**Hand-over after the customer visit: electric rod actuator with built-in guide**

The customer builds small assembly machines. They want to replace air cylinders that press, lift and position parts, because the air gives no control of position or force. They would take 2,000 a year.

**What it must do**
- Stroke 200 mm, pressing force 213 N, speed up to 900 mm/s.
- Move 35 kg level, where the machine has its own guide for the load, or lift 11.6 kg upright.
- Return to a position within ±0.02 mm. The rod must not turn.
- Keep an upright load in place when power fails, and know its position at restart without a reference run.
- Run two shifts, about six strokes a minute, and be greased without removal from the machine.

**What it must fit**
- Front bracket: four M8 screws on 108 x 52 mm, centred on the rod.
- Machine plate: the rod's axis lies 37 mm above it. M5 screws come up through it at 50 mm pitch, in two rows 64 mm apart.
- Tools with an M16 x 2 internal thread.
- A separate controller with 48 V for the motor, 24 V and 5 V. One cable, which must not move with the rod.
- Space: 140 mm wide, 95 mm high, and 720 mm long with the rod in, without the cable's plug.
- Mass up to 9 kg, since one fitter lifts it into place.
- Dry indoor air, 5 to 40 °C.

**Our side**
- Works cost should stay under €480.
- We are a precision machine shop for linear motion. Tooling for the whole product is capped at €80,000, and two fitters must build the year's number.

# The design

## What the loads come to

- **Pressing:** 213 N along the rod.
- **Upright:** with about 1.5 kg of moving parts (estimate), (11.6 + 1.5) x 9.81 = 129 N.
- **Level:** 213 N gives 36.5 kg an acceleration of 5.8 m/s². Reaching 900 mm/s takes 0.9² / (2 x 5.8) = 70 mm, before the rotor's inertia. Two ramps fit in the stroke if the motor keeps that thrust to full speed, which isn't shown.
- **Running into an end at full speed:** ½ x 36.5 x 0.9² = 15 J.

## Layout inside 140 x 95 x 720 mm

| Choice | Taken | Rejected | Why it loses |
|---|---|---|---|
| Motor position | In line, 642 mm overall with socket | Beside the body, on a belt | 82 + 56.4 + two 2 mm walls = 142 mm wide, plus belt and pulleys |
| Screw lead | 20 mm, 2,700 rpm | 10 mm | 5,400 rpm, where a stepper has little torque left |
| Motor | 56 mm stepper, no reducer | Servo | Easier at speed, but dearer; not costed |
| Guide | Ball tracks 46 mm apart | Bought miniature rail | See below |
| Base | Aluminium with steel strips | All steel | About 1,300 mm² x 300 mm: 2 kg heavier, so 9.8 kg |
| Turn count | Second gear and magnet | Battery | One more thing to replace |

## Guiding the rod below a 37 mm axis

The 32 mm ball nut leaves 21 mm below it. The base's floor takes 7.5 mm. A size 12 miniature rail is 13 mm high and would leave 0.5 mm under the nut. Size 9 fits, but its ball rows are only about 10 mm apart, so the same give lets the rod turn over four times as far.

So the slider carries its own tracks on two 52 mm ribs, facing hardened strips in the base. The motor's full 1.5 N m puts 1.5 / 0.046 = 33 N on each row. Thirteen 4 mm balls carry each row. All tracks are gothic arches with 45° contact, so each row holds both up and down. Balls are picked for a slight preload.

The rod also runs in a plain bush. It is ground to 34.93 mm and is about 34.95 mm after coating, in a fitted bore of 35.02 mm. That 0.07 mm of play is meant to keep bush and guide from fighting; dowels (0.03 mm) and pilot (0.04 mm) can use it up, so the alignment must be worked out.

## Thrust, from motor to flange

- **Motor:** 213 N needs 213 x 0.02 / (2π x 0.9) = 0.75 N m. The 1.5 N m motor gives about 420 N at low speed.
- **Screw:** 16 mm, 13.4 mm at the root. Even if free at the nut, 245 mm of it buckles at over 13 kN. Its front end runs in the rod's bore on an acetal ring, which is still 10 mm inside at full stroke.
- **Bearings:** a matched pair of 7001, with a catalogue rating of about 5 kN. Pressing pushes them against the retainer and its four M4 screws.
- **Bearing block:** its M5 screws sit below the axis. 420 N acting 36 mm above the block's lower edge puts about 310 N on each upper screw, well below an M5's clamping force of about 6 kN (class 8.8). The front block's M5 screws sit at the same heights and carry the same when the flange takes the thrust.
- **Nut:** it has 0.1 mm of play in its seat and settles on the screw's axis. The rod, tightened to 60 N m, then clamps it with roughly 60 / (0.2 x 0.035) = 8.6 kN.

## Holding and knowing the position

A spring-applied 1.3 N m brake on the motor's rear shaft holds 1.3 x 2π / 0.02 = 408 N, three times the upright load.

One magnet turns with the shaft, and another on a gear with 25 teeth against 24. The two angles tell 25 turns apart, or 500 mm. Each turn shifts their difference by 14.4°. The gears' 0.3 mm of backlash is worth 1.7°.

## Pieces, materials and processes at 2,000 a year

| Piece | Material | Process, and what it asks |
|---|---|---|
| Base | 6063-T6 | Extruded; feet and strip seats milled; lips rolled over the strips |
| Raceways | 100Cr6 | Milled, hardened, ground; bevels for those lips |
| Front and bearing blocks | 6061-T6 | Milled; critical bores cut with the base's dowel holes or probed from that set-up |
| Flange | S235 | Laser cut, milled, nickel plated |
| Top cover, motor cover | 6063-T6 | Extruded; constant section, screw and pin ways open by slits |
| Side covers | 5052-H32 | Laser cut |
| Housing | A380 | Die cast; draft, cored pockets, machined seats |
| Slider | 16MnCr5 | Milled; ribs case hardened and ground, threads left soft |
| Rod | 6061-T6 | Turned from tube, ground, hard anodised; steel would add about 0.75 kg to the moving mass |
| Rod end, gear spindle | Stainless 303 | Turned |
| Retainer, spacer | 11SMnPb30 | Turned |
| Clamp ring | DC01 | Laser cut |
| Return lid and case | Acetal | Moulded, parted at the balls' plane |
| Ball wires | Stainless 301 | Bent |
| Rear cap, encoder carrier | PBT-GF30 | Moulded; carrier's pilot and bush seat machined together |
| Tip ring | Acetal | Turned, grooved for air |
| Pinion; counting gear | Brass C360; phenolic laminate | Turned, hobbed |
| Tie screws | 23MnB4 | Headed, thread rolled; 184 mm is no stock M4 length |
| Bumper; buffers; label | NBR; TPU; PET | Die cut; cut from cord; die cut |
| Encoder board | FR4 | Etched, machine placed |

Bought: ball screw and nut, motor, brake, jaw coupling, bearings, balls, bushes, scraper, magnets, grease nipples, rubber plugs, connectors and standard fasteners.

## One cable, none of it moving

A 12-way keyed socket in the rear cap takes the controller's cable. Three tails run from it to motor, brake and encoder board. They wind behind the board, and this slack lets the cap be held clear while it is plugged.

## Building it and greasing it

1. Roll the raceways into the base and grind the tracks.
2. Load balls, wires and return parts under the slider, and run it in.
3. Pass screw and nut through the slider from the front. The M35 rod thread lets the 32 mm nut by.
4. Fit bearing block, bearings, spacer, lock nut and retainer. Then fit the tip ring and rod, which clamps the settled nut.
5. Fit front block and flange, then housing and motor. The motor's coupling hub is fixed on the bench and enters through the 38.1 mm pilot bore. Two plugged openings let its set screws be checked.
6. Add brake, encoder, motor cover, cap and body covers.

With the rod in, a grease gun reaches a nipple on either side through the 5 mm side slot.

## Verdict on each target

| Target | Verdict |
|---|---|
| 200 mm stroke | Met, with 3 mm of overtravel each way |
| 213 N | Met at low speed; motor heating to be tested |
| 900 mm/s | Not shown: at 2,700 rpm the motor's back-EMF, about 1.5 / (1.41 x 2.8) x 283 = 107 V, exceeds the 48 V. Get its torque curve, or change to a faster winding or a servo, with pins for more than 3 A |
| 35 kg level, 11.6 kg upright | Thrust met at low speed, 129 N of 420 N upright; full speed needs 0.46 N m at 2,700 rpm, open as above |
| ±0.02 mm | To be tested; 10 K more in 245 mm of screw adds 0.028 mm, so a correction must be worked out |
| Rod must not turn | Met: the motor's full torque puts 2.5 N on each preloaded ball |
| Holds without power | Static hold met, 408 N against 129 N; drop while the brake closes to be tested |
| No reference run | Range met, 25 turns against 10.3; the angle sensors aren't in the model yet, and their error plus 1.7° must stay under 7.2° |
| Bracket, plate, M16 tools | Met: 108 x 52 mm; 37 mm axis, M5 at 50 x 64 mm; M16 x 2 stud |
| Supply, one fixed cable | Cable met; 2.8 A in 3 A pins leaves 7%, so test their heating at 40 °C |
| 140 x 95 x 720 mm | Met: 125 x 82.2 x 642 mm |
| 9 kg | Met on an estimate of 7.8 kg; to be weighed |
| Two shifts, six strokes a minute | Nut and bearing life to be worked out; wear to be tested |
| Greasing in place | Met for ball nut and guide; the screw's tip ring and the scraper keep their first grease, life to be tested |
| Dry air, 5 to 40 °C | Met for dry air; temperature range to be tested |
| €480 | Not costed; stepper, direct drive, extrusions and the casting serve it |
| €80,000 of tooling | Not costed |
| Two fitters | To be tested |

**Trade-offs, and what stays open**
- The end cushions take only a slow run-in. Stopping 15 J in the buffers' 2 mm would average over 7 kN, so the controller's limits must prevent it. Until the customer confirms stops on the machine's guide, this isn't settled.
- The side slots are open, so this is no actuator for spray.
- The brake holds through the coupling and its set screws, not on the screw itself. If both screws of a hub work loose, an upright load falls, so they sit on flats at right angles and are secured with threadlocker. This hazard stays open until the brake moves to the screw.
- The rod needs the machine's own guide for heavy level loads.

design.py (build123d, millimetres) builds the pieces and their assembly, and ends with product, the parts list, where each made piece names the folder of its shop programs. Its other words: bodies: what moves as one, the first standing still; joins: how the copies of a body hold; joints: a tree, each at 0 in the pose drawn; stops: copies that meet at the end of a range; couples: gears, screws, belts and cables; cables: drawn only; order: each copy with the way it comes from, and how far; show: about six seconds of the product at work; set: formed after fitting; yearly: how many are made in a year; spec: the ratings, loads, sizes and flows of such a product; turn: leaves its place by turning; drives: what moves each axis; tools: tool points with their payload; unit: two parts of one bought reducer or screw. Part 1 of 2:

FILE: design.py
"""Electric rod actuator with a built-in ball guide: 200 mm stroke, 16 x 20 ball screw, in-line 56 mm stepper, brake and absolute encoder.

x runs across, y from the flange's face toward the motor, z up from the underside. Long and flat pieces keep these directions
and have y = 0 on their front face; round pieces are built along their own z, which points to the motor.
"""
import cmath
import math

from build123d import *


# Main sizes
STROKE, OVERTRAVEL, LEAD = 200, 3, 20
WIDTH, HEIGHT, AXIS = 82, 82.2, 37
SILL = 1  # blocks, housing and motor cover end this far above the base's feet
PITCH = {2.5: 0.45, 3: 0.5, 4: 0.7, 5: 0.8, 6: 1, 16: 2}
CLEAR = {2.5: 2.9, 3: 3.4, 4: 4.5, 5: 5.5, 6: 6.6}
COUNTERBORE = {5: 9.5, 6: 11}
BREAK, LEAD_IN = 0.3, 0.5
DOWEL_D, DOWEL_L, DOWEL_HOLE, DOWEL_PRESS, DOWEL_SLIP = 4, 12, 7, 3.97, 4.03

# Flange
FLANGE_W, FLANGE_H, FLANGE_T, FLANGE_CORNER, FLANGE_BORE = 125, 70, 14, 2, 40
MOUNT_X, MOUNT_Z, MOUNT_D = 54, 26, 9
FLANGE_SCREW_X, FLANGE_SCREW_Z, FLANGE_SINK = 20, 17, 6.3
FLANGE_DOWEL = (34, 15.5)

# Base and raceways
BASE_L, LEDGE_Z, LEDGE_EDGE, FOOT_EDGE = 300, 31, 1.2, 0.8
BAND_Z, BAND_DEPTH = 9, 0.7
LEDGE_HOLE_X, LEDGE_HOLE_D, LEDGE_HOLES = 35, 6, (61, 99, 263)
CHANNEL_W, FLOOR_T, RELIEF_W, RELIEF_T = 48, 7.5, 24, 0.5
GROOVE_X0, GROOVE_X1, GROOVE_DEPTH = 26.5, 30, 2.5
FOOT_HOLE_X, FOOT_HOLE_PITCH, FOOT_HOLES = 32, 50, 6
LOCATOR_Y, LOCATOR_DEPTH, LOCATOR_SLOT = 45, 5, 5
END_SCREWS, END_DOWEL, END_GRIP = ((34, 7), (34, 24)), (28, 21.5), 10
BALL_D, BALL_X, BALL_Z, BALL_GAP = 4, 23, 13.5, 0.5
ARCH_R, CONTACT, ROOT_W, RAIL_ROOT, RIB_ROOT = 0.53 * BALL_D, 45, 1.5, 2.9, 2.4  # gothic arch; the roots lie so far from the ball's centre
MOUTH_D, MOUTH_L = 4.8, 1  # lead-in at each end of a track
RAIL_T, RAIL_H, RAIL_SHORT, RAIL_PLAY, WEDGE_T, WEDGE_ANGLE = 4, 8, 0.2, 0.02, 1.5, 30
SWAGE_LAND, SWAGE_W = 0.8, 1  # the roller's furrow beside each raceway
RAIL_X, WEDGE_SLOPE = BALL_X + BALL_GAP, math.tan(math.radians(WEDGE_ANGLE))

# Covers of the body
TOP_W, TOP_Z, TOP_R, TOP_WALL, SLOT_TOP, SLOT_BOTTOM = 58, 72, 6, 2, 63, 58
TOP_GAP, TOP_SCREW = 0.3, (295, 60.5)
TOP_L = BASE_L - 2 * TOP_GAP
PORT, PORT_R, PORT_D, PORT_SLIT = (23.5, 67.3), 3, 2.5, 1.3
PIN_D, PIN_L, PIN_PRESS, PIN_OUT, PIN_SLIP, PIN_HOLE = 3, 10, 2.97, 3, 3.3, 4
LEG_X, LEG_T, LEG_L, LEG_Z = 25.2, 1.5, 12, 57
SIDE_T, SIDE_PLAY, NOTCH_R, NOTCH_DEPTH = 2, 0.3, 4, 1.5
SIDE_X, SIDE_SCREW_Z, SIDE_SCREW_L = TOP_W / 2 - SIDE_T, 39.5, 8
SIDE_SCREW_REAR = (290, SIDE_SCREW_Z)
SIDE_SCREW_FRONT = (5.5, 47.5)  # M3, above the thin wall beside the bush
LABEL_Y, LABEL_L, LABEL_H, LABEL_R, LABEL_T = 17, 42, 19, 1, 0.2

# Front block
FRONT_T, FRONT_BOSS, FRONT_NECK_R = 16, 11, 5.5
FRONT_BOSS_SIDE, BOSS_R, BOSS_COVE = ((SIDE_X, 61), (SIDE_X, 35.5), (10, 14.5)), 2, 10.5
SCRAPER_D, SCRAPER_T, BUSH_D, BUSH_L, ROD_CLEAR = 43, 5, 39, 20, 36
BUSH_PRESS, SCRAPER_PRESS, LIP_PRESS = 0.06, 0.4, 0.6  # oversize on the diameter, as sold
BUSH_WALL = 2  # ISO 3547: the bore is 35.06 as sold, and closes to 35.02 in its seat
BUMPER_D, BUMPER_BORE, BUMPER_T = 44, 37, 2

# Bearing block
BLOCK_T, BLOCK_BOSS, BLOCK_EDGE = 19, 15, 0.8
BLOCK_BOSS_SIDE = ((LEG_X, 64), (LEG_X, 54), (SIDE_X, 50), (SIDE_X, 34), (9, 22))
BEARING_BORE, BEARING_D, BEARING_W, BEARING_RING, BEARING_SEAT, SHOULDER_D = 12, 28, 8, 17, 20, 23.5  # 7001
RETAINER_D, RETAINER_T, RETAINER_PCD, RETAINER_GAP = 46, 4, 37, 0.2
SPACER_L, LOCK_NUT_T, LOCK_NUT_AF, LOCK_NUT_D, LOCK_SCREW_AT = 5, 8, 19, 22, 5.5
BUFFER, BUFFER_D, BUFFER_SEAT, BUFFER_L, BUFFER_PROUD = (16, 56), 8, 7.5, 8, 2

# Housing, motor cover and cap
SHOULDER_Z, CROWN_EDGE, SILL_EDGE = 75.5, 1.2, 2
HOUSING_L, HOUSING_DRAFT, DRAFT, PIN_DRAFT, CORE_R = 63, 0.7, 1, 0.7, 0.8
BROW = ((0, 4), (1.2, 2.7), (4, 2), (9, 1.5), (18, 1), (36, 0.45))  # how far the housing's crown lies under the cover's, along y
HOUSING_RIM, HOUSING_WALL, WEB_Y, WEB_T, PAD_T, PAD_W, LUG_W = 2.3, 4, 43, 5, 1, 55, 10.5
HOUSING_BOLT_X, HOUSING_BOLT_Z, SLEEVE_D, SLEEVE_PRESS, SLEEVE_SLIP, SLEEVE_L = 32.5, 21.5, 7, 6.97, 7.02, 8
ROOF_Z, ROOF_T, ATTIC_X, EAVES, EAVES_W, EAVES_H = 64.5, 2.5, 28, (34, 67.3), 8, 7.8
ACCESS_Y, BLANK_Y, BLANK_Z = 39, 53, (AXIS, 16)
TOP_BUNG_HEAD, SIDE_BUNG_HEAD = (9, 1.5), (6.5, 1.2)
ACCESS_TOP_D, ACCESS_SIDE_D, TOP_BUNG_GRIP, SIDE_BUNG_GRIP = 6, 4, 3.5, 2.8
TOP_SPOT_Z, SIDE_SPOT_X, SPOT_GAP, BUNG_PRESS, BUNG_BARB = 80.7, 40, 1, 0.2, 0.3
COVER_L, COVER_WALL, CAP_L, CAP_CORNER, CAP_DROP = 164, 2, 13, 8.5, 4
TIES, TIE_INSET, TIE_BOSS, TIE_SLIT = ((35.5, SILL + 5.5), (35.5, 71.5)), 5.5, 4.3, 2.6
TIE_WIRE, TIE_THREAD, TIE_HEAD_D, TIE_HEAD_T, TIE_KEY, TIE_SOCKET = 3.55, 20, 8, 3, 2.5, 1.6
LIP_INSET, LIP_L, LIP_STOP = 2.35, 2.5, 6.8
CAP_WALL, CAP_FLOOR, SOCKET_D, SOCKET_FLAT, SOCKET_BACK, SOCKET_NUT_T = 3.5, 3, 20, 9, 7.5, 3.5

# Slider and ball return
SLIDER_L, SLIDER_BOTTOM, SLIDER_TOP, NOSE_L = 64, 17, 63, 21
SLIDER_W = 2 * (BALL_X - BALL_GAP)
RIB_X, RIB_L, RIB_BOTTOM, TURN_R, BALLS = 16.5, 52, 10, 8, 38
NUT_D, NUT_PLAY, NUT_L, NUT_FLAT, RING_T, RING_BORE, SLIDER_EXIT = 32, 0.1, 40, 15, 2, 18, 20
NIPPLE_Y, NIPPLE_Z, GREASE_D, NUT_SCREW_Y = 26, 59.5, 5, 48
CASE_T, LID_T, CASE_PLAY, RETURN_D = 4, 3.5, 0.3, 4.4
WIRE_D, WIRE_GAP, WIRE_TAIL, WIRE_BED = 0.6, 0.05, 6, 0.7
WIRE_R = TURN_R + BALL_D / 2 + WIRE_GAP + WIRE_D / 2
CASE_SCREW_X, CASE_SCREW_Y, PEG_D, PEG_L, DUCT_D = 13, (18, 58), 3, 2.5, 3

# Rod
ROD_D, ROD_BORE, ROD_THREAD_L, ROD_PILOT_L, FINE = 35, 22, 12, 7, 1.5
ROD_PLAY, PILOT_PLAY = 0.07, 0.04  # coated and polished, the rod is 34.95 and has 0.07 of play in the fitted bush
TIP_OUT, STUD_D, STUD_L, NECK_D, NECK_L = 39, 16, 29, 13.4, 8.5
SQUARE, SQUARE_L, COLLAR_D, COLLAR_L, SQUARE_TURN = 24, 8, 32, 2, 7
PLUG_D, PLUG_L, PLUG_RELIEF = 24, 27.5, 3.15
ROD_NUT_AF, ROD_NUT_T, ROD_NUT_AT, ROD_NUT_TURN = 24, 13, 4.5, 35

# Ball screw, coupling and motor
SCREW_D, SCREW_ROOT, SCREW_TIP_Y, TIP_D, TIP_L, TIP_RING_L, TIP_GROOVES, TIP_GROOVE_D = 16, 13.4, 41, 10, 14, 9.5, 8, 3
TIP_WASHER_D, TIP_WASHER_T, TIP_EDGE = 16, 0.5, 1  # DIN 988
DRIVE_D, FLAT, COUPLING_D, HUB_L, JAW_L, JAW_LEAD = 10, 0.5, 30, 11, 13, 1.5
MOTOR_W, MOTOR_L, MOTOR_PILOT, MOTOR_HOLES, MOTOR_FLANGE, SHAFT_D, SHAFT_OUT = 56.4, 76, 38.1, 47.14, 5, 8, 20  # NEMA 23
BRAKE_D, BRAKE_L, BRAKE_PCD, BRAKE_SINK, BRAKE_PILOT = 54, 32, 44, 3.5, 18
BRAKE_BORE, REAR_PILOT, REAR_PILOT_L = 15, 22, 1.5

# Encoder
MODULE, PINION_TEETH, COUNTER_TEETH, BACKLASH = 0.8, 24, 25, 0.15
COUNTER_X = MODULE * (PINION_TEETH + COUNTER_TEETH) / 2
CARRIER_D, CARRIER_Z, CARRIER_T, POST_D, POST_L, PILOT_L, CARRIER_PLAY = 52, 3.5, 2.5, 7, 17, 2, 0.05
BOARD_PEG_PCD, BOARD_PEG_ANGLE, PEG_POST_D, BOARD_PEG_D, BOARD_PEG_HOLE = 47, 38, 4, 2, 2.05  # two pegs locate the board
MOTOR_LEAD_D, SMALL_LEAD_D, EAR_WALL = 4, 3, 2
GEAR_HUB_L, GEAR_W, PINION_HUB_D, COUNTER_BORE, PINION_BORE, MAGNET_D, MAGNET_T = 5, 3.5, 13, 8, 5, 6, 2.5
SPINDLE_D, SPINDLE_PLAY, SPINDLE_PRESS, SPINDLE_COLLAR, SPINDLE_END, CLIP_D, CLIP_T = 4, 0.04, 0.04, 9, 5.6, 3.2, 0.6
GEAR_BUSH_D, GEAR_BUSH_L, GEAR_BUSH_PRESS, GEAR_BUSH_FLANGE, GEAR_BUSH_TOP, GEAR_BOSS_D = 7, 8, 0.04, 1, 4, 10
BOARD_D, BOARD_T, BOARD_HOLE, HEADER_AT = 54, 1.6, 3.2, (0, -15)
PLUG_T, PLUG_LONG, PLUG_GRIP, HEADER_WALL, HEADER_L, HEADER_FLOOR = 4.2, 8.3, 0.04, 0.8, 7, 1.5  # JST XH

# Places along y
BASE_Y = FLANGE_T + FRONT_T
BLOCK_Y = BASE_Y + BASE_L
HOUSING_Y = BLOCK_Y + BLOCK_T
COVER_Y = HOUSING_Y + HOUSING_L
CAP_Y = COVER_Y + COVER_L
SLIDER_Y = BASE_Y + FRONT_BOSS + BUMPER_T + OVERTRAVEL + STROKE
ROD_Y = STUD_L + NECK_L + SQUARE_L + COLLAR_L - TIP_OUT
RING_Y = SLIDER_Y + ROD_THREAD_L + ROD_PILOT_L
ROD_L = RING_Y - ROD_Y
BEARING_Y = HOUSING_Y - BEARING_SEAT
SPACER_Y = BEARING_Y + 2 * BEARING_W
MOTOR_SEAT = WEB_Y + WEB_T + PAD_T
MOTOR_Y = HOUSING_Y + MOTOR_SEAT
COUPLING_Y = HOUSING_Y + ACCESS_Y - 1.5 * HUB_L - JAW_L
BRAKE_Y = MOTOR_Y + MOTOR_L
CARRIER_Y = BRAKE_Y + BRAKE_L
GEAR_Y = CARRIER_Y + CARRIER_Z + CARRIER_T
BOARD_Y = CARRIER_Y + POST_L
SOCKET_Y = CAP_Y + CAP_L - CAP_FLOOR

UP = (Align.CENTER, Align.CENTER, Align.MIN)
DOWN = (Align.CENTER, Align.CENTER, Align.MAX)
REARWARD = (0, 1, 0)


def front(y):
    """A face at y that looks at the flange; its coordinates are x and z."""
    return Plane.XZ.offset(-y)


def rear(y):
    """A face at y that looks at the motor; its coordinates are -x and z."""
    return Plane((0, y, 0), x_dir=(-1, 0, 0), z_dir=REARWARD)


def under(z):
    """A face at z that looks down; its coordinates are -x and y."""
    return Plane((0, 0, z), x_dir=(-1, 0, 0), z_dir=(0, 0, -1))


def side(x, y, z):
    """A place on a side face, looking outward."""
    return Location((x, y, z), (0, math.copysign(90, x), 0))


def both(*spots):
    """Each spot on the right and on the left."""
    return [(way * x, v) for x, v in spots for way in (1, -1)]


def mirrored(half):
    """The whole outline, from its right half."""
    return [*half, *[(-x, z) for x, z in reversed(half)]]


def circle_of(pcd, count, start=0):
    angles = [math.radians(start + 360 * k / count) for k in range(count)]
    return [(pcd / 2 * math.cos(a), pcd / 2 * math.sin(a)) for a in angles]


def about_axis(x, z):
    return both((x, AXIS + z), (x, AXIS - z))


MOUNTS = about_axis(MOUNT_X, MOUNT_Z)
FLANGE_SCREWS = about_axis(FLANGE_SCREW_X, FLANGE_SCREW_Z)
HOUSING_BOLTS = about_axis(HOUSING_BOLT_X, HOUSING_BOLT_Z)
SLEEVES = HOUSING_BOLTS[:2]
MOTOR_SCREWS = about_axis(MOTOR_HOLES / 2, MOTOR_HOLES / 2)
RETAINER_HOLES = circle_of(RETAINER_PCD, 4, 45)
RETAINER_SCREWS = [(x, AXIS + z) for x, z in RETAINER_HOLES]
BRAKE_SCREWS = circle_of(BRAKE_PCD, 3)
POSTS = circle_of(BRAKE_PCD, 3, 60)
BOARD_PEGS = circle_of(BOARD_PEG_PCD, 2, BOARD_PEG_ANGLE)
LEDGE_SPOTS = both(*[(LEDGE_HOLE_X, y) for y in LEDGE_HOLES])
FOOT_SPOTS = both(*[(FOOT_HOLE_X, BASE_L / 2 + FOOT_HOLE_PITCH * (k - (FOOT_HOLES - 1) / 2)) for k in range(FOOT_HOLES)])
CASE_SCREWS = both(*[(CASE_SCREW_X, y) for y in CASE_SCREW_Y])
NOTCH_Y = SLIDER_Y + NIPPLE_Y - BASE_Y
RIB_Y = SLIDER_L - RIB_L
RETURN_L = RIB_L + 2 * RIB_Y
PEGS = both((CASE_SCREW_X, RETURN_L / 2))

# Tapped holes: thread, depth of the thread, depth of the core hole
FLANGE_TAP, END_TAP, SIDE_TAP, FOOT_TAP = (6, 12, 13.6), (5, 12, 14), (5, 9.5, 11), (5, 10, 12)
TOP_TAP, RETAINER_TAP, BOLT_TAP, TIE_TAP = (2.5, 5.5, 6.5), (4, 9.5, 11), (4, 13.5, 15), (4, 13.5, 15)
CASE_TAP, NIPPLE_TAP, FRONT_SIDE_TAP = (3, 5.5, 6.5), (4, 6.5, 6.5), (3, 7, 7.8)


def hole(d, depth, lead=BREAK):
    """A hole into the face at each present location, with a lead-in chamfer."""
    Cylinder(d / 2, depth, align=DOWN, mode=Mode.SUBTRACT)
    if lead:
        Cone(d / 2, d / 2 + lead, lead, align=DOWN, mode=Mode.SUBTRACT)


def cored(d, depth):
    """A moulded hole: its pin is d across at the tip and thickens toward the face."""
    Cone(d / 2, d / 2 + depth * math.tan(math.radians(PIN_DRAFT)), depth, align=DOWN, mode=Mode.SUBTRACT)


def tapped(size, depth, core_depth):
    hole(size, depth, 0)
    hole(size - PITCH[size], core_depth, 0)


def counterbored(size, sink, through):
    hole(COUNTERBORE[size], sink)
    hole(CLEAR[size], through, 0)


def end_edges(part, axis=Axis.Z):
    """The edges of a piece's two end faces."""
    faces = part.faces().filter_by(axis).sort_by(axis)
    return faces[0].edges() + faces[-1].edges()


# ---------------------------------------------------------------- the fixed frame


def flange_outline():
    with BuildSketch() as outline:
        with Locations((0, AXIS)):
            Rectangle(FLANGE_W, FLANGE_H)
        chamfer(outline.vertices(), FLANGE_CORNER)
    return outline.sketch


def make_flange():
    with BuildPart() as flange:
        extrude(front(0) * flange_outline(), FLANGE_T, dir=REARWARD)
        chamfer(end_edges(flange, Axis.Y), BREAK)
        with Locations(front(0), rear(FLANGE_T)):
            with Locations((0, AXIS)):
                hole(FLANGE_BORE, FLANGE_T)
            with Locations(*MOUNTS):
                hole(MOUNT_D, FLANGE_T)
        with Locations(front(0)), Locations(*FLANGE_SCREWS):
            counterbored(6, FLANGE_SINK, FLANGE_T)
        with Locations(rear(FLANGE_T)), Locations(*both(FLANGE_DOWEL)):
            hole(DOWEL_SLIP, DOWEL_HOLE)
    return flange.part


def front_block_outline():
    """As wide as the base below and as the top cover above."""
    w = WIDTH / 2
    with BuildSketch() as outline:
        Polygon(*mirrored([(w - FOOT_EDGE, SILL), (w, SILL + FOOT_EDGE), (w, LEDGE_Z - LEDGE_EDGE), (w - LEDGE_EDGE, LEDGE_Z), (TOP_W / 2, LEDGE_Z), (TOP_W / 2, TOP_Z)]), align=None)
        fillet(outline.vertices().group_by(Axis.Y)[-1], TOP_R)
        fillet([v for v in outline.vertices() if abs(v.Y - LEDGE_Z) < 0.01 and abs(v.X) < TOP_W / 2 + 0.01], FRONT_NECK_R)
    return outline.sketch


def boss_outline(half):
    with BuildSketch() as outline:
        Polygon(*mirrored(half[::-1]), align=None)
        coves = [(x, z) for (x0, z0), (x, z), (x1, z1) in zip(half, half[1:], half[2:]) if (x - x0) * (z1 - z) > (z - z0) * (x1 - x)]
        at = lambda corners: [v for v in outline.vertices() if (round(abs(v.X), 3), round(v.Y, 3)) in corners]
        fillet(at([corner for corner in half if corner not in coves]), BOSS_R)
        if coves:
            fillet(at(coves), BOSS_COVE)
    return outline.sketch


def make_front_block():
    length = FRONT_T + FRONT_BOSS
    with BuildPart() as block:
        extrude(front(0) * front_block_outline(), FRONT_T, dir=REARWARD)
        extrude(front(FRONT_T) * boss_outline(FRONT_BOSS_SIDE), FRONT_BOSS, dir=REARWARD)
        with Locations(front(0)):
            with Locations((0, AXIS)):
                hole(ROD_CLEAR, length, 0)
                hole(SCRAPER_D, SCRAPER_T, LEAD_IN)
            with Locations(*FLANGE_SCREWS):
                tapped(*FLANGE_TAP)
            with Locations(*both(*END_SCREWS)):
                counterbored(5, FRONT_T - END_GRIP, FRONT_T)
            with Locations(*both(FLANGE_DOWEL)):
                hole(DOWEL_PRESS, DOWEL_HOLE)
        with Locations(rear(length)), Locations((0, AXIS)):
            hole(BUSH_D, BUSH_L, LEAD_IN)
        with Locations(rear(FRONT_T)):
            with Locations(*both(END_DOWEL)):
                hole(DOWEL_SLIP, DOWEL_HOLE)
            with Locations(*both(PORT)):
                hole(PIN_PRESS, PIN_L - PIN_OUT)
        y, z = SIDE_SCREW_FRONT
        with Locations(*[side(x, FRONT_T + y, z) for x in (SIDE_X, -SIDE_X)]):
            tapped(*FRONT_SIDE_TAP)
    return block.part


def base_outline(stock=0, swaged=False):
    """The extruded section; stock is left under the feet and in the raceway seats.
    Swaged: a roller has sunk a furrow on each side of a seat, and pushed that metal over the raceway's bevel."""
    w, inner, seat, lip = WIDTH / 2, CHANNEL_W / 2, RAIL_H / 2 + RAIL_PLAY - stock, LEDGE_Z - GROOVE_DEPTH
    outside = [(RELIEF_W / 2, RELIEF_T), (RELIEF_W / 2 + RELIEF_T + stock, -stock), (w - FOOT_EDGE - stock, -stock), (w, FOOT_EDGE), (w, BAND_Z),
               (w - BAND_DEPTH, BAND_Z + BAND_DEPTH), (w - BAND_DEPTH, LEDGE_Z - LEDGE_EDGE), (w - BAND_DEPTH - LEDGE_EDGE, LEDGE_Z)]
    groove = [(GROOVE_X1, LEDGE_Z), (GROOVE_X1, lip), (GROOVE_X0, lip), (GROOVE_X0, LEDGE_Z)]
    mouth, cover, land = [(inner, seat)], RAIL_X + WEDGE_T - inner, RAIL_H / 2 + SWAGE_LAND
    if swaged:
        furrow = [(inner, land + SWAGE_W), (inner + cover ** 2 * WEDGE_SLOPE / SWAGE_W, land + SWAGE_W / 2), (inner, land)]
        mouth = [*furrow, (inner, RAIL_H / 2 - cover * WEDGE_SLOPE), (inner + cover + RAIL_PLAY / WEDGE_SLOPE, seat)]
    flank = [*mouth, (RAIL_X + RAIL_T - stock, seat)]
    inside = [(inner, LEDGE_Z), *[(x, BALL_Z + z) for x, z in flank], *[(x, BALL_Z - z) for x, z in reversed(flank)], (inner, FLOOR_T)]
    with BuildSketch() as outline:
        Polygon(*mirrored(outside + groove + inside), align=None)
    return outline.sketch


def make_base(swaged=True):
    with BuildPart() as base:
        extrude(front(0) * base_outline(swaged=swaged), BASE_L, dir=REARWARD)
        with Locations(Plane.XY.offset(LEDGE_Z), under(0)), Locations(*LEDGE_SPOTS):
            hole(LEDGE_HOLE_D, LEDGE_Z)
        with Locations(under(0)), Locations(*FOOT_SPOTS):
            tapped(*FOOT_TAP)
        with Locations(under(RELIEF_T)), Locations((0, BASE_L - LOCATOR_Y)):
            hole(DOWEL_D, LOCATOR_DEPTH - RELIEF_T)
        with BuildSketch(), Locations((0, LOCATOR_Y)):
            SlotOverall(LOCATOR_SLOT, DOWEL_D, rotation=90)
        extrude(amount=LOCATOR_DEPTH, mode=Mode.SUBTRACT)
        with Locations(front(0), rear(BASE_L)):
            with Locations(*both(*END_SCREWS)):
                tapped(*END_TAP)
            with Locations(*both(END_DOWEL)):
                hole(DOWEL_PRESS, DOWEL_HOLE)
    return base.part


def track_outline(root):
    """A gothic arch below the ball's centre: two arcs that touch the ball at the contact angle, with no play, and a relief between them."""
    shift, angle = ARCH_R - BALL_D / 2, math.radians(CONTACT)
    with BuildSketch() as outline:
        for spot, mode in zip(both((shift * math.sin(angle), shift * math.cos(angle))), (Mode.ADD, Mode.INTERSECT)):
            with Locations(spot):
                Circle(ARCH_R, mode=mode)
        with Locations((0, -root / 2)):
            SlotOverall(root, ROOT_W, rotation=90)
    return outline.sketch


THROAT_D = BALL_D - 0.2


def track_mouth():
    Cone(THROAT_D / 2, MOUTH_D / 2, MOUTH_L, align=DOWN, mode=Mode.SUBTRACT)


def make_raceway():
    """Along x, with the ball track in its upper face at z = 0, and a bevel on each side for the base's lips."""
    half, edge = BASE_L / 2 - RAIL_SHORT, RAIL_H / 2
    with BuildPart() as rail:
        with BuildSketch(Plane.YZ):
            Polygon(*mirrored([(edge, -RAIL_T), (edge, -WEDGE_T), (edge - WEDGE_T * WEDGE_SLOPE, 0)]), align=None)
            with Locations((0, BALL_GAP)):
                add(track_outline(RAIL_ROOT), mode=Mode.SUBTRACT)
        extrude(amount=half, both=True)
        with Locations(side(half, 0, BALL_GAP), side(-half, 0, BALL_GAP)):
            track_mouth()
    return rail.part


def top_cover_outline():
    """The extruded section, with a leg inside each skirt."""
    x, z = PORT
    with BuildSketch() as outline:
        with Locations((0, SLOT_TOP)):
            Rectangle(TOP_W, TOP_Z - SLOT_TOP, align=(Align.CENTER, Align.MIN))
        fillet(outline.vertices().group_by(Axis.Y)[-1], TOP_R)
        with Locations((0, LEG_Z)):
            Rectangle(2 * (LEG_X + LEG_T), SLOT_TOP - LEG_Z, align=(Align.CENTER, Align.MIN))
        Polygon(*mirrored([(LEG_X, LEG_Z), (LEG_X, z - PORT_R), (x - PORT_R, z - PORT_R), (x - PORT_R, TOP_Z - TOP_WALL)]), align=None, mode=Mode.SUBTRACT)
        fillet([v for v in outline.vertices() if abs(abs(v.X) - x + PORT_R) < 0.01], 1.5)
        with Locations(*both(PORT)):
            Circle(PORT_D / 2, mode=Mode.SUBTRACT)
            Rectangle(PORT_SLIT, PORT_R, align=(Align.CENTER, Align.MAX), mode=Mode.SUBTRACT)
    return outline.sketch


def make_top_cover():
    """Its front end hooks on two pins. Its legs spring over the bearing block's boss and are screwed to it through the side slots."""
    y, z = TOP_SCREW
    with BuildPart() as cover:
        extrude(front(0) * top_cover_outline(), TOP_L, dir=REARWARD)
        with Locations((0, 0, SLOT_TOP)):
            Box(TOP_W, TOP_L - LEG_L, SLOT_TOP - LEG_Z, align=(Align.CENTER, Align.MIN, Align.MAX), mode=Mode.SUBTRACT)
        with Locations(front(0)), Locations(*both(PORT)):
            hole(PIN_SLIP, PIN_HOLE)
        with Locations(*[side(x, y - TOP_GAP, z) for x in (LEG_X + LEG_T, -LEG_X - LEG_T)]):
            hole(CLEAR[2.5], LEG_T, 0)
    return cover.part


SIDE_HOLES = ((SIDE_SCREW_FRONT, FRONT_SIDE_TAP[0]), (SIDE_SCREW_REAR, SIDE_TAP[0]))


def side_cover_outline():
    """In the flat: x along the base, y up. The notch lets a grease gun's nozzle at the nipple."""
    foot = LEDGE_Z - GROOVE_DEPTH + SIDE_PLAY
    with BuildSketch() as outline:
        with Locations((SIDE_PLAY, foot)):
            Rectangle(BASE_L - 2 * SIDE_PLAY, SLOT_BOTTOM - foot, align=Align.MIN)
        with Locations((NOTCH_Y, SLOT_BOTTOM + NOTCH_R - NOTCH_DEPTH)):
            Circle(NOTCH_R, mode=Mode.SUBTRACT)
        for spot, size in SIDE_HOLES:
            with Locations(spot):
                Circle(CLEAR[size] / 2, mode=Mode.SUBTRACT)
    return outline.sketch


def make_side_cover():
    with BuildPart() as cover:
        extrude(side_cover_outline(), SIDE_T)
    return cover.part


def make_label():
    with BuildPart() as label:
        with BuildSketch():
            RectangleRounded(LABEL_L, LABEL_H, LABEL_R)
        extrude(amount=LABEL_T)
    return label.part


def make_bumper():
    with BuildPart() as bumper:
        with BuildSketch():
            Circle(BUMPER_D / 2)
            Circle(BUMPER_BORE / 2, mode=Mode.SUBTRACT)
        extrude(amount=BUMPER_T)
    return bumper.part


def make_buffer():
    with BuildPart() as buffer:
        Cylinder(BUFFER_D / 2, BUFFER_L, align=UP)
    return buffer.part


def bearing_block_outline():
    with BuildSketch() as outline:
        with Locations((0, SILL)):
            Rectangle(WIDTH, TOP_Z - SILL, align=(Align.CENTER, Align.MIN))
        chamfer(outline.vertices(), BLOCK_EDGE)
    return outline.sketch


def make_bearing_block():
    with BuildPart() as block:
        extrude(front(0) * bearing_block_outline(), BLOCK_T, dir=REARWARD)
        extrude(front(0) * boss_outline(BLOCK_BOSS_SIDE), BLOCK_BOSS)
        with Locations(rear(BLOCK_T)):
            with Locations((0, AXIS)):
                hole(SHOULDER_D, BLOCK_T + BLOCK_BOSS, 0)
                hole(BEARING_D, BEARING_SEAT, LEAD_IN)
            with Locations(*RETAINER_SCREWS):
                tapped(*RETAINER_TAP)
            with Locations(*HOUSING_BOLTS):
                tapped(*BOLT_TAP)
            with Locations(*SLEEVES):
                hole(SLEEVE_PRESS, SLEEVE_L / 2)
                hole(SLEEVE_D - 0.2, SLEEVE_L / 2 + 0.5, 0)
            with Locations(*both(*END_SCREWS)):
                counterbored(5, BLOCK_T - END_GRIP, BLOCK_T)
        with Locations(front(0)), Locations(*both(END_DOWEL)):
            hole(DOWEL_SLIP, DOWEL_HOLE)
        with Locations(front(-BLOCK_BOSS)), Locations(*both(BUFFER)):
            hole(BUFFER_SEAT, BUFFER_L - BUFFER_PROUD)
        for x, (y, z), tap in ((SIDE_X, SIDE_SCREW_REAR, SIDE_TAP), (LEG_X, TOP_SCREW, TOP_TAP)):
            with Locations(side(x, y - BASE_L, z), side(-x, y - BASE_L, z)):
                tapped(*tap)
    return block.part


RETAINER_NOSE, RETAINER_NOSE_D = BEARING_SEAT - 2 * BEARING_W + RETAINER_GAP, BEARING_D - 0.1


def make_retainer():
    """Its nose presses both outer rings against the block's shoulder."""
    with BuildPart() as retainer:
        Cylinder(RETAINER_NOSE_D / 2, RETAINER_NOSE, align=DOWN)
        Cylinder(RETAINER_D / 2, RETAINER_T, align=UP)
        Hole(SHOULDER_D / 2)
        chamfer(end_edges(retainer), BREAK)
        with Locations(*RETAINER_HOLES):
            Hole(CLEAR[4] / 2)
    return retainer.part


def crown_radius(drop=0.0):
    rise = HEIGHT - drop - SHOULDER_Z
    return ((WIDTH / 2) ** 2 + rise ** 2) / (2 * rise)


def crown_outline(inset=0.0, corner=None, drop=0.0):
    """The section of housing, motor cover and cap: upright sides under an arched top, which drop flattens."""
    with BuildSketch() as outline:
        with Locations((0, SILL + inset)):
            Rectangle(WIDTH - 2 * inset, HEIGHT, align=(Align.CENTER, Align.MIN))
        with Locations((0, HEIGHT - drop - crown_radius(drop))):
            Circle(crown_radius(drop) - inset, mode=Mode.INTERSECT)
        if corner != 0:
            fillet(outline.vertices().group_by(Axis.Y)[-1], corner or CROWN_EDGE)
            fillet(outline.vertices().group_by(Axis.Y)[0], corner or SILL_EDGE)
    return outline.sketch


def corner_pads(radius):
    """A pad in each corner that reaches to a radius round the tie screw."""
    with BuildSketch() as pads:
        with Locations(*both(*[(x + TIE_INSET, z + math.copysign(TIE_INSET, z - AXIS)) for x, z in TIES])):
            RectangleRounded(2 * (TIE_INSET + radius), 2 * (TIE_INSET + radius), radius)
    return pads.sketch


def sharp_corners(sketch):
    """The vertices at which an outline kinks."""
    edges = sketch.edges()
    ways = lambda v: [e.tangent_at(t) for e in edges for t in (0, 1) if (e.position_at(t) - Vector(v)).length < 1e-4]
    return [v for v in sketch.vertices() if len(w := ways(v)) == 2 and w[0].cross(w[1]).length > 0.01]


def room_outline(wall, pad, corner, drop=0.0):
    """The room inside the crowned section, less the corner pads."""
    with BuildSketch() as outline:
        add(crown_outline(wall, 0, drop))
        add(corner_pads(pad), mode=Mode.SUBTRACT)
        fillet(sharp_corners(outline.sketch), corner)
    return outline.sketch


def lip_outline(wall):
    """Four lips that centre the motor cover."""
    with BuildSketch() as outline:
        add(crown_outline(LIP_INSET, corner=0))
        add(crown_outline(wall, corner=0), mode=Mode.SUBTRACT)
        add(corner_pads(LIP_STOP + 2), mode=Mode.SUBTRACT)
    return outline.sketch


def housing_skin():
    """The outer body: sides drafted toward the front, and a crown that sinks to a rounded brow."""
    brow = [(y, HEIGHT - drop) for y, drop in BROW]
    centre = HEIGHT - crown_radius()
    with BuildPart() as skin:
        with BuildSketch(rear(HOUSING_L)) as sides:
            with Locations((0, SILL)):
                Rectangle(WIDTH, 2 * HEIGHT, align=(Align.CENTER, Align.MIN))
            fillet(sides.vertices().group_by(Axis.Y)[0], SILL_EDGE)
        extrude(amount=-HOUSING_L, taper=HOUSING_DRAFT)
        with BuildSketch(Plane.YZ):
            with BuildLine():
                Spline(*brow, (HOUSING_L, HEIGHT), tangents=((0.45, 1), (1, math.tan(math.radians(HOUSING_DRAFT)))), tangent_scalars=(1, 1))
                Polyline((HOUSING_L, HEIGHT), (HOUSING_L, centre), (0, centre), brow[0])
            make_face()
        arch = revolve(axis=Axis((0, 0, centre), REARWARD), revolution_arc=90, mode=Mode.PRIVATE)
        add(arch.rotate(Axis((0, 0, centre), REARWARD), -45), mode=Mode.INTERSECT)
        fillet([e for e in skin.edges() if e.bounding_box().size.Y > HOUSING_L - 1 and e.center().Z > AXIS], CROWN_EDGE)
    return skin.part


def coupling_room():
    """The housing's front pocket, between four bolt lugs, and a core in each upper corner."""
    rim = HOUSING_RIM + HOUSING_L * math.tan(math.radians(HOUSING_DRAFT))
    with BuildPart() as room:
        with BuildSketch(front(0)) as outline:
            with Locations((0, SILL + rim)):
                Rectangle(WIDTH - 2 * rim, ROOF_Z - SILL - rim, align=(Align.CENTER, Align.MIN))
            with Locations(*[(x + math.copysign(LUG_W, x), z) for x, z in HOUSING_BOLTS if z < AXIS]):
                SlotCenterToCenter(2 * LUG_W, LUG_W, mode=Mode.SUBTRACT)
            with Locations(*[(x + math.copysign(LUG_W, x), z + LUG_W) for x, z in SLEEVES]):
                RectangleRounded(3 * LUG_W, 3 * LUG_W, LUG_W / 2, mode=Mode.SUBTRACT)
            fillet(sharp_corners(outline.sketch_local), 2)
        extrude(amount=-WEB_Y, taper=DRAFT)
        with BuildSketch(front(0)), Locations(*both(EAVES)):
            RectangleRounded(EAVES_W, EAVES_H, 2)
        extrude(amount=-WEB_Y, taper=PIN_DRAFT)
        fillet(room.edges().group_by(Axis.Y)[-1], CORE_R)
    return room.part


def motor_room(stock=0):
    """The housing's rear pocket, with the motor's pad on its floor and a core under the crown."""
    with BuildPart() as room:
        extrude(rear(HOUSING_L) * room_outline(HOUSING_WALL, TIE_BOSS, 1.5), WEB_Y + WEB_T - HOUSING_L, taper=DRAFT)
        fillet(room.edges().group_by(Axis.Y)[0], CORE_R)
        with BuildSketch(rear(WEB_Y + WEB_T)), Locations((0, AXIS)):
            RectangleRounded(PAD_W, PAD_W, 4)
        extrude(amount=PAD_T + stock, mode=Mode.SUBTRACT)
        with BuildSketch(rear(WEB_Y + WEB_T)) as attic:
            add(crown_outline(HOUSING_WALL + 0.8, corner=0))
            with Locations((0, ROOF_Z + ROOF_T)):
                Rectangle(2 * ATTIC_X, HEIGHT, align=(Align.CENTER, Align.MIN), mode=Mode.INTERSECT)
            fillet(attic.vertices(), 2.5)
        extrude(amount=HOUSING_WALL - WEB_Y - WEB_T, taper=DRAFT)
        fillet(room.edges().group_by(Axis.Y)[0], CORE_R)
    return room.part


def bolt_core():
    """The cored hole through a lug, along z from the front face: it narrows to the screw's clearance at the web."""
    with BuildPart() as core:
        Cone(CLEAR[4] / 2 + WEB_Y * math.tan(math.radians(DRAFT)), CLEAR[4] / 2, WEB_Y, align=UP)
        with Locations((0, 0, WEB_Y)):
            Cone(CLEAR[4] / 2, CLEAR[4] / 2 + 0.15, WEB_T, align=UP)
    return core.part


def housing_casting(stock=0):
    with BuildPart() as casting:
        add(housing_skin())
        add([coupling_room(), motor_room(stock)], mode=Mode.SUBTRACT)
        extrude(rear(HOUSING_L) * lip_outline(HOUSING_WALL), LIP_L)
        with Locations(rear(0)), Locations(*HOUSING_BOLTS):
            add(bolt_core(), mode=Mode.SUBTRACT)
    return casting.part


TOP_SPOT_D, SIDE_SPOT_D = (d + 2 * SPOT_GAP for d, _ in (TOP_BUNG_HEAD, SIDE_BUNG_HEAD))


def make_housing():
    """A key reaches the motor hub's two set screws through the openings; their spot faces leave room for a nail under each plug's head."""
    with BuildPart() as housing:
        add(housing_casting())
        with Locations(rear(MOTOR_SEAT)):
            with Locations((0, AXIS)):
                hole(MOTOR_PILOT, WEB_T + PAD_T)
            with Locations(*MOTOR_SCREWS):
                hole(4, WEB_T + PAD_T, 0)
        with Locations(rear(HOUSING_L)), Locations(*both(*TIES)):
            tapped(*TIE_TAP)
        with Locations(front(0)), Locations(*SLEEVES):
            hole(SLEEVE_SLIP, SLEEVE_L / 2 + 0.5)
            hole(SLEEVE_D - 0.2, SLEEVE_L / 2 + 1, 0)
        with Locations((0, ACCESS_Y, HEIGHT)):
            hole(ACCESS_TOP_D, HEIGHT - ROOF_Z + 2, 0)
            hole(TOP_SPOT_D, HEIGHT - TOP_SPOT_Z, 0)
        with Locations(side(WIDTH / 2, ACCESS_Y, AXIS)):
            hole(ACCESS_SIDE_D, 6, 0)
            hole(SIDE_SPOT_D, WIDTH / 2 - SIDE_SPOT_X, 0)
        with Locations(*[side(WIDTH / 2, BLANK_Y, z) for z in BLANK_Z]):
            hole(3, 6, 0)
    return housing.part


def motor_cover_outline():
    with BuildSketch() as outline:
        add(crown_outline())
        add(room_outline(COVER_WALL, TIE_BOSS, 1), mode=Mode.SUBTRACT)
        for x, z in both(*TIES):
            with Locations(Location((x, z), math.degrees(math.atan2(math.copysign(1, AXIS - z), -math.copysign(1, x))))):
                Circle(CLEAR[4] / 2, mode=Mode.SUBTRACT)
                Rectangle(2 * TIE_BOSS, TIE_SLIT, align=(Align.MIN, Align.CENTER), mode=Mode.SUBTRACT)
    return outline.sketch


def make_motor_cover():
    with BuildPart() as cover:
        extrude(front(0) * motor_cover_outline(), COVER_L, dir=REARWARD)
    return cover.part


def cap_room():
    depth = CAP_L - CAP_FLOOR
    lean = depth * math.tan(math.radians(DRAFT))
    with BuildPart() as room:
        loft([rear(0) * room_outline(CAP_WALL, TIE_BOSS, 1), rear(depth) * room_outline(CAP_WALL + lean, TIE_BOSS + lean, 1, CAP_DROP * depth / CAP_L)])
        extrude(rear(CAP_CORNER - CAP_FLOOR) * corner_pads(LIP_STOP), CAP_L, taper=-DRAFT, mode=Mode.SUBTRACT)
    return room.part


def make_rear_cap():
    with BuildPart() as cap:
        loft([rear(0) * crown_outline(), rear(CAP_L) * crown_outline(CAP_L * math.tan(math.radians(DRAFT)), drop=CAP_DROP)])
        chamfer(cap.faces().sort_by(Axis.Y)[-1].edges(), 0.8)
        extrude(rear(CAP_L) * corner_pads(TIE_BOSS), CAP_CORNER - CAP_L, taper=DRAFT, mode=Mode.SUBTRACT)
        add(cap_room(), mode=Mode.SUBTRACT)
        extrude(front(0) * lip_outline(CAP_WALL), LIP_L)
        with Locations(rear(CAP_CORNER)), Locations(*both(*TIES)):
            cored(CLEAR[4], CAP_CORNER)
        with BuildSketch(rear(CAP_L)), Locations((0, AXIS)):
            add(flatted(SOCKET_D + 0.3, SOCKET_FLAT + 0.15))
        extrude(amount=-CAP_FLOOR, mode=Mode.SUBTRACT)
    return cap.part


TIE_L = CAP_CORNER + COVER_L + 11.5


def make_tie_screw():
    """Longer than any stock M4: the thread is rolled on the wire."""
    with BuildPart() as screw:
        Cylinder(TIE_HEAD_D / 2, TIE_HEAD_T, align=UP)
        chamfer(screw.edges().sort_by(Axis.Z)[-1], BREAK)
        Cylinder(TIE_WIRE / 2, TIE_L - TIE_THREAD, align=DOWN)
        with Locations((0, 0, TIE_THREAD - TIE_L)):
            add(shank(4, TIE_THREAD))
        hex_socket(TIE_KEY, TIE_SOCKET, TIE_HEAD_T)
    return screw.part


def flatted(d, flat):
    """A circle with a flat on top, at that distance from the centre."""
    with BuildSketch() as outline:
        Circle(d / 2)
        with Locations((0, flat)):
            Rectangle(d, d, align=(Align.CENTER, Align.MIN), mode=Mode.SUBTRACT)
    return outline.sketch


# ---------------------------------------------------------------- slider and rod

NUT_SEAT = ROD_THREAD_L + ROD_PILOT_L + RING_T + NUT_L


def nose_outline():
    """The slider's front part, which is round on top."""
    with BuildSketch() as outline:
        with Locations((0, AXIS)):
            Circle(SLIDER_W / 2)
            Rectangle(SLIDER_W, SLIDER_W, align=(Align.CENTER, Align.MAX), mode=Mode.SUBTRACT)
            Rectangle(SLIDER_W, AXIS - SLIDER_BOTTOM, align=(Align.CENTER, Align.MAX))
    return outline.sketch


def make_slider():
    with BuildPart() as slider:
        extrude(front(0) * nose_outline(), NOSE_L, dir=REARWARD)
        with Locations((0, NOSE_L, SLIDER_BOTTOM)):
            Box(SLIDER_W, SLIDER_L - NOSE_L, SLIDER_TOP - SLIDER_BOTTOM, align=(Align.CENTER, Align.MIN, Align.MIN))
        with Locations(*[(x, y, RIB_BOTTOM) for x, y in both(((RIB_X + SLIDER_W / 2) / 2, RIB_Y + RIB_L / 2))]):
            Box(SLIDER_W / 2 - RIB_X, RIB_L, SLIDER_BOTTOM - RIB_BOTTOM, align=UP)
        with BuildSketch(front(RIB_Y)), Locations(*[Location((x, z), -math.copysign(90, x)) for x, z in both((BALL_X, BALL_Z))]):
            add(track_outline(RIB_ROOT))
        extrude(amount=-RIB_L, mode=Mode.SUBTRACT)
        with Locations(front(RIB_Y), rear(SLIDER_L)), Locations(*both((BALL_X, BALL_Z))):
            track_mouth()
        with Locations(front(0)), Locations((0, AXIS)):
            hole(SLIDER_EXIT, SLIDER_L, 0)
            hole(NUT_D, NUT_SEAT, 0)
            hole(ROD_D - FINE, ROD_THREAD_L + 2 * FINE, 0)
            hole(ROD_D, ROD_THREAD_L + 0.5, LEAD_IN)
        with Locations(under(SLIDER_BOTTOM)):
            with Locations(*CASE_SCREWS):
                tapped(*CASE_TAP)
            with Locations(*PEGS):
                hole(PEG_D + 0.1, PEG_L + 0.5)
            with Locations((0, NIPPLE_Y)):
                hole(GREASE_D, NIPPLE_Z - SLIDER_BOTTOM, 0)
        with Locations(*[side(x, NIPPLE_Y, z) for x, z in both((SLIDER_W / 2, NIPPLE_Z))]):
            tapped(*NIPPLE_TAP[:2], SLIDER_W / 2)
        with Locations((0, NUT_SCREW_Y, SLIDER_TOP)):
            hole(6, SLIDER_TOP - AXIS, 0)
    return slider.part


def ball_way():
    """The room in which both circuits run: a loaded straight, two turns and a return each."""
    with BuildPart() as way:
        for x, _ in both((BALL_X - TURN_R, 0)):
            loop = ball_line(x)
            with BuildSketch(Plane(loop @ 0, x_dir=(0, 0, 1), z_dir=loop % 0)):
                Circle(RETURN_D / 2)
            sweep(path=loop)
    return way.part


def ball_line(x):
    """The line of the balls' centres in the circuit whose middle lies at x."""
    y0, y1 = RIB_Y, RIB_Y + RIB_L
    with BuildLine() as line:
        Line((x + TURN_R, y0, BALL_Z), (x + TURN_R, y1, BALL_Z))
        ThreePointArc((x + TURN_R, y1, BALL_Z), (x, y1 + TURN_R, BALL_Z), (x - TURN_R, y1, BALL_Z))
        Line((x - TURN_R, y1, BALL_Z), (x - TURN_R, y0, BALL_Z))
        ThreePointArc((x - TURN_R, y0, BALL_Z), (x, y0 - TURN_R, BALL_Z), (x + TURN_R, y0, BALL_Z))
    return line.wire()


def ball_centres():
    line = ball_line(BALL_X - TURN_R)
    right = [line @ ((k + 0.5) / BALLS) for k in range(BALLS)]
    return [(way * p.X, SLIDER_Y + p.Y, p.Z) for way in (1, -1) for p in right]


WIRE_PLACES = [Location((x, RETURN_L / 2, BALL_Z), 0 if x > 0 else 180) for x, _ in both((BALL_X - TURN_R, 0))]


def round_the_balls(d, tail):
    """A round section along the outside of a loaded row and half of each turn, with a straight tail at each end; about the middle of its circuit."""
    end = RIB_L / 2 + WIRE_R
    with BuildPart() as part:
        with BuildLine():
            FilletPolyline((-tail, -end), (WIRE_R, -end), (WIRE_R, end), (-tail, end), radius=WIRE_R)
        with BuildSketch(Plane.YZ.offset(-tail)), Locations((-end, 0)):
            Circle(d / 2)
        sweep()
    return part.part


def make_ball_wire():
    """It runs in the raceway's relief and keeps the loaded balls in the slider; its bends lift them out of the raceway on a tangent."""
    return round_the_balls(WIRE_D, WIRE_TAIL)


def wire_beds():
    return [place * round_the_balls(WIRE_BED, WIRE_TAIL + WIRE_GAP) for place in WIRE_PLACES]


def return_half(thickness):
    """What case and lid share: a plate on one side of the balls' plane, notched for the slider's ribs, with half of each circuit and of each wire's bed."""
    with BuildPart() as half:
        with BuildSketch(Plane.XY.offset(BALL_Z)):
            Rectangle(2 * (RAIL_X - CASE_PLAY), RETURN_L, align=(Align.CENTER, Align.MIN))
            with Locations(*both((RAIL_X, RETURN_L / 2))):
                Rectangle(2 * (RAIL_X - RIB_X + 0.1), RIB_L + 0.2, mode=Mode.SUBTRACT)
        extrude(amount=thickness, taper=DRAFT)
        add(ball_way(), mode=Mode.SUBTRACT)
        add(wire_beds(), mode=Mode.SUBTRACT)
        with Locations(*CASE_SCREWS):
            Hole(CLEAR[3] / 2)
    return half.part


def make_return_lid():
    with BuildPart() as lid:
        add(return_half(LID_T))
        with Locations(*[(x, y, BALL_Z - PEG_L) for x, y in PEGS]):
            Cylinder(PEG_D / 2, LID_T + 2 * PEG_L, align=UP)
        chamfer(end_edges(lid), BREAK)
        with Locations((0, NIPPLE_Y)):
            Hole(DUCT_D / 2)
    return lid.part


def grease_duct():
    """It leads from the lid's hole to both return ways."""
    with BuildPart() as duct, Locations((0, NIPPLE_Y, BALL_Z)):
        Box(2 * (BALL_X - 2 * TURN_R), DUCT_D, 2)
    return duct.part


def make_return_case():
    with BuildPart() as case:
        add(return_half(-CASE_T))
        with Locations(*PEGS):
            Hole(PEG_D / 2 + 0.05)
        with Locations(under(BALL_Z - CASE_T)), Locations(*CASE_SCREWS):
            CounterSinkHole(CLEAR[3] / 2, 3.45, counter_sink_angle=90)  # ISO 10642
        add(grease_duct(), mode=Mode.SUBTRACT)
    return case.part


def rod_profile():
    """(radius, z) of the outside, from the front: scraper lead-in, running face, M35 x 1.5, pilot."""
    r, pilot, end = (ROD_D - ROD_PLAY) / 2, (NUT_D - PILOT_PLAY) / 2, ROD_L - ROD_PILOT_L
    return [(r - 0.5, 0), (r, 1.2), (r, end - 1.5), (pilot, end), (pilot, ROD_L - LEAD_IN), (pilot - LEAD_IN, ROD_L)]


def make_rod():
    """The tip ring runs in its bore, which is reamed and true to the pilot."""
    with BuildPart() as rod:
        with BuildSketch(Plane.XZ):
            Polygon((0, 0), *rod_profile(), (0, ROD_L), align=None)
        revolve(axis=Axis.Z)
        with Locations((0, 0, ROD_L)):
            hole(ROD_BORE, ROD_L, 1)
        with Locations(under(0)):
            hole(PLUG_D - FINE, PLUG_L + 6, 0)
            hole(PLUG_D, PLUG_L + 2.5, LEAD_IN)
    return rod.part


def rod_end_profile():
    """(radius, z) from the tip: M16, neck, square and collar, relief, M24 x 1.5. z = 0 is the collar's back."""
    face = -SQUARE_L - COLLAR_L
    tip, r, neck, collar, plug = face - NECK_L - STUD_L, STUD_D / 2, NECK_D / 2, COLLAR_D / 2, PLUG_D / 2
    return [(r - 1.5, tip), (r, tip + 1.5), (r, tip + STUD_L - 1.3), (neck, tip + STUD_L), (neck, face), (collar - LEAD_IN, face), (collar, face + LEAD_IN), (collar, 0),
            (plug - 1.2, 0), (plug - 1.2, PLUG_RELIEF), (plug, PLUG_RELIEF), (plug, PLUG_L - 1.2), (plug - 1.2, PLUG_L)]


def make_rod_end():
    profile = rod_end_profile()
    with BuildPart() as end:
        with BuildSketch(Plane.XZ):
            Polygon((0, profile[0][1]), *profile, (0, PLUG_L), align=None)
        revolve(axis=Axis.Z)
        with BuildSketch(Plane.XY.offset(-COLLAR_L)):
            Circle(COLLAR_D)
            Rectangle(SQUARE, SQUARE, mode=Mode.SUBTRACT)
        extrude(amount=-SQUARE_L, mode=Mode.SUBTRACT)
    return end.part


def ring(d, bore, length, edge=BREAK):
    with BuildPart() as part:
        Cylinder(d / 2, length, align=UP)
        Hole(bore / 2)
        if edge:
            chamfer(end_edges(part), edge)
    return part.part


CLAMP_RING = (NUT_D - 0.4, RING_BORE, RING_T)
SPACER = (BEARING_RING, BEARING_BORE + 0.1, SPACER_L)
TIP_RING = (ROD_BORE - 0.2, TIP_D + 0.08, TIP_RING_L)
TIP_AIR = circle_of(TIP_RING[0], TIP_GROOVES, 180 / TIP_GROOVES)


def make_clamp_ring():
    return ring(*CLAMP_RING, edge=0)


def make_spacer():
    return ring(*SPACER)

def make_tip_ring():
    """It steadies the screw's free end in the greased rod, and turns between two washers; the grooves let the air pass."""
    d, bore, length = TIP_RING
    with BuildPart() as tip:
        Cylinder(d / 2, length, align=UP)
        chamfer(end_edges(tip), TIP_EDGE)
        with Locations(under(0), Plane.XY.offset(length)):
            hole(bore, length)
        with Locations(*TIP_AIR):
            Hole(TIP_GROOVE_D / 2)
    return tip.part


# ---------------------------------------------------------------- encoder


def spur(teeth):
    """The outline of an involute gear of 20 degrees, with a tooth on +x."""
    pitch, press = MODULE * teeth / 2, math.radians(20)
    base, tip, root = pitch * math.cos(press), pitch + MODULE, pitch - 1.25 * MODULE
    involute = lambda r: math.tan(a := math.acos(min(base / r, 1))) - a
    half = lambda r: (math.pi * MODULE / 2 - BACKLASH) / (2 * pitch) + involute(pitch) - involute(r)
    at = lambda r, a: (r * math.cos(a), r * math.sin(a))
    radii, step = (base, (base + pitch) / 2, pitch, (pitch + tip) / 2, tip), 2 * math.pi / teeth
    with BuildSketch() as outline:
        with BuildLine():
            for a in (k * step for k in range(teeth)):
                for way in (1, -1):
                    Line(at(root, a + way * half(base)), at(base, a + way * half(base)))
                    Spline(*[at(r, a + way * half(r)) for r in radii])
                ThreePointArc(at(tip, a - half(tip)), at(tip, a), at(tip, a + half(tip)))
                ThreePointArc(at(root, a + half(base)), at(root, a + step / 2), at(root, a + step - half(base)))
        make_face()
    return outline.sketch


GEAR_L, MAGNET_SEAT = GEAR_HUB_L + GEAR_W, MAGNET_D + 0.04


def make_pinion():
    with BuildPart() as pinion:
        Cylinder(PINION_HUB_D / 2, GEAR_HUB_L, align=UP)
        extrude(Plane.XY.offset(GEAR_HUB_L) * spur(PINION_TEETH), GEAR_W)
        with Locations(under(0)):
            hole(PINION_BORE, GEAR_L)
        with Locations((0, 0, GEAR_L)):
            hole(MAGNET_SEAT, MAGNET_T)
        with Locations(Plane((0, PINION_HUB_D / 2, GEAR_HUB_L / 2), z_dir=(0, 1, 0))):
            hole(3, PINION_HUB_D / 2, 0)
    return pinion.part


JOURNAL_D, GEAR_SEAT_D = SPINDLE_D - SPINDLE_PLAY / 2, COUNTER_BORE + SPINDLE_PRESS
CLIP_AT, CLIP_GROOVE = GEAR_BUSH_L - GEAR_BUSH_TOP + 0.1, 0.7


def make_gear_spindle():
    """Journal, gear seat and magnet seat on one non-magnetic piece."""
    with BuildPart() as spindle:
        with Locations((0, 0, -SPINDLE_END)):
            Cylinder(JOURNAL_D / 2, SPINDLE_END + GEAR_BUSH_TOP, align=UP)
        with Locations((0, 0, GEAR_BUSH_TOP)):
            Cylinder(SPINDLE_COLLAR / 2, GEAR_HUB_L - GEAR_BUSH_TOP, align=UP)
        with Locations((0, 0, GEAR_HUB_L)):
            Cylinder(GEAR_SEAT_D / 2, GEAR_W, align=UP)
        chamfer(end_edges(spindle), BREAK)
        with Locations((0, 0, -CLIP_AT - CLIP_GROOVE)):
            add(ring(SPINDLE_COLLAR, CLIP_D, CLIP_GROOVE, 0), mode=Mode.SUBTRACT)
        with Locations((0, 0, GEAR_L)):
            hole(MAGNET_SEAT, MAGNET_T)
    return spindle.part


def make_counting_gear():
    """One tooth more than the pinion: the two magnets' angles tell 25 turns apart."""
    with BuildPart() as gear:
        extrude(spur(COUNTER_TEETH), GEAR_W)
        with Locations(under(0)):
            hole(COUNTER_BORE, GEAR_W)
    return gear.part


def pinion_room():
    top = CARRIER_Z + CARRIER_T
    with BuildPart() as room, Locations((0, 0, top)):
        Cone(PINION_HUB_D / 2 + 0.4, PINION_HUB_D / 2 + 0.6, top + 2, align=DOWN)
    return room.part


GEAR_BOSS_TOP = CARRIER_Z + CARRIER_T + GEAR_BUSH_TOP - GEAR_BUSH_FLANGE


def carrier_outline():
    """A disc with a slit ear for each of the two leads that pass it."""
    with BuildSketch() as outline:
        Circle(CARRIER_D / 2)
        for header, d in ((MOTOR_HEADER, MOTOR_LEAD_D), (BRAKE_HEADER, SMALL_LEAD_D)):
            x, y, _ = header.position
            with Locations(Location((x, y), math.degrees(math.atan2(y, x)))):
                Circle(d / 2 + EAR_WALL)
                Rectangle(2 * d, d + 2 * EAR_WALL, align=(Align.MAX, Align.CENTER))
                Circle(d / 2 + 0.1, mode=Mode.SUBTRACT)
                Rectangle(2 * d, 0.8 * d, align=(Align.MIN, Align.CENTER), mode=Mode.SUBTRACT)
    return outline.sketch


def carrier_moulding(stock=0):
    """Piloted in the brake; its posts carry the board, and two pegs centre the sensors over the magnets. Stock is left round the pilot."""
    top = CARRIER_Z + CARRIER_T
    with BuildPart() as carrier:
        extrude(Plane.XY.offset(CARRIER_Z) * carrier_outline(), CARRIER_T)
        for spots, d in ((POSTS, POST_D), (BOARD_PEGS, PEG_POST_D)):
            with BuildSketch(Plane.XY.offset(top)), Locations(*spots):
                Circle(d / 2)
            extrude(amount=POST_L - top, taper=DRAFT)
        with Locations(Plane.XY.offset(POST_L)), Locations(*BOARD_PEGS):
            Cylinder(BOARD_PEG_D / 2, BOARD_T + LEAD_IN, align=UP)
        with BuildSketch(Plane.XY.offset(CARRIER_Z)):
            Circle(BRAKE_PILOT / 2 + LEAD_IN + BREAK)
            with Locations(*POSTS):
                Circle(POST_D / 2)
        extrude(amount=-CARRIER_Z, taper=DRAFT)
        Cylinder((BRAKE_PILOT - CARRIER_PLAY) / 2 + stock, PILOT_L, align=DOWN)
        chamfer(end_edges(carrier), BREAK)
        with Locations((COUNTER_X, 0, CARRIER_Z)):
            Cylinder(GEAR_BOSS_D / 2, 1, align=DOWN)
        with BuildSketch(Plane.XY.offset(top)), Locations((COUNTER_X, 0)):
            Circle(GEAR_BOSS_D / 2)
        extrude(amount=GEAR_BOSS_TOP - top, taper=DRAFT)
        add(pinion_room(), mode=Mode.SUBTRACT)
        with Locations(Plane.XY.offset(POST_L)), Locations(*POSTS):
            cored(CLEAR[3], POST_L - CARRIER_Z)
        with Locations(under(0)), Locations(*[(-x, y) for x, y in POSTS]):
            cored(CLEAR[3], CARRIER_Z)
    return carrier.part


def make_encoder_carrier():
    with BuildPart() as carrier:
        add(carrier_moulding())
        with Locations((COUNTER_X, 0, GEAR_BOSS_TOP)):
            hole(GEAR_BUSH_D, GEAR_BOSS_TOP)
    return carrier.part


def make_encoder_board():
    with BuildPart() as board:
        Cylinder(BOARD_D / 2, BOARD_T, align=UP)
        with Locations(*POSTS):
            Hole(BOARD_HOLE / 2)
        with Locations(*BOARD_PEGS):
            Hole(BOARD_PEG_HOLE / 2)
    return board.part


# ---------------------------------------------------------------- bought parts


def hex_socket(across, depth, top):
    with Locations((0, 0, top)):
        add(hexagon(across, -depth), mode=Mode.SUBTRACT)


def hexagon(across, height):
    with BuildPart() as prism:
        with BuildSketch():
            RegularPolygon(across / 2, 6, major_radius=False)
        extrude(amount=height)
    return prism.part


def shank(size, length):
    with BuildPart() as part:
        Cylinder(size / 2, length, align=DOWN)
        chamfer(part.edges().sort_by(Axis.Z)[0], min(0.12 * size, 0.6))
    return part.part


def make_cap_screw(size, length):
    """ISO 4762."""
    head, key = {2.5: (4.5, 2), 3: (5.5, 2.5), 4: (7, 3), 5: (8.5, 4), 6: (10, 5)}[size]
    with BuildPart() as screw:
        Cylinder(head / 2, size, align=UP)
        chamfer(screw.edges().sort_by(Axis.Z)[-1], size / 12)
        add(shank(size, length))
        hex_socket(key, 0.55 * size, size)
    return screw.part
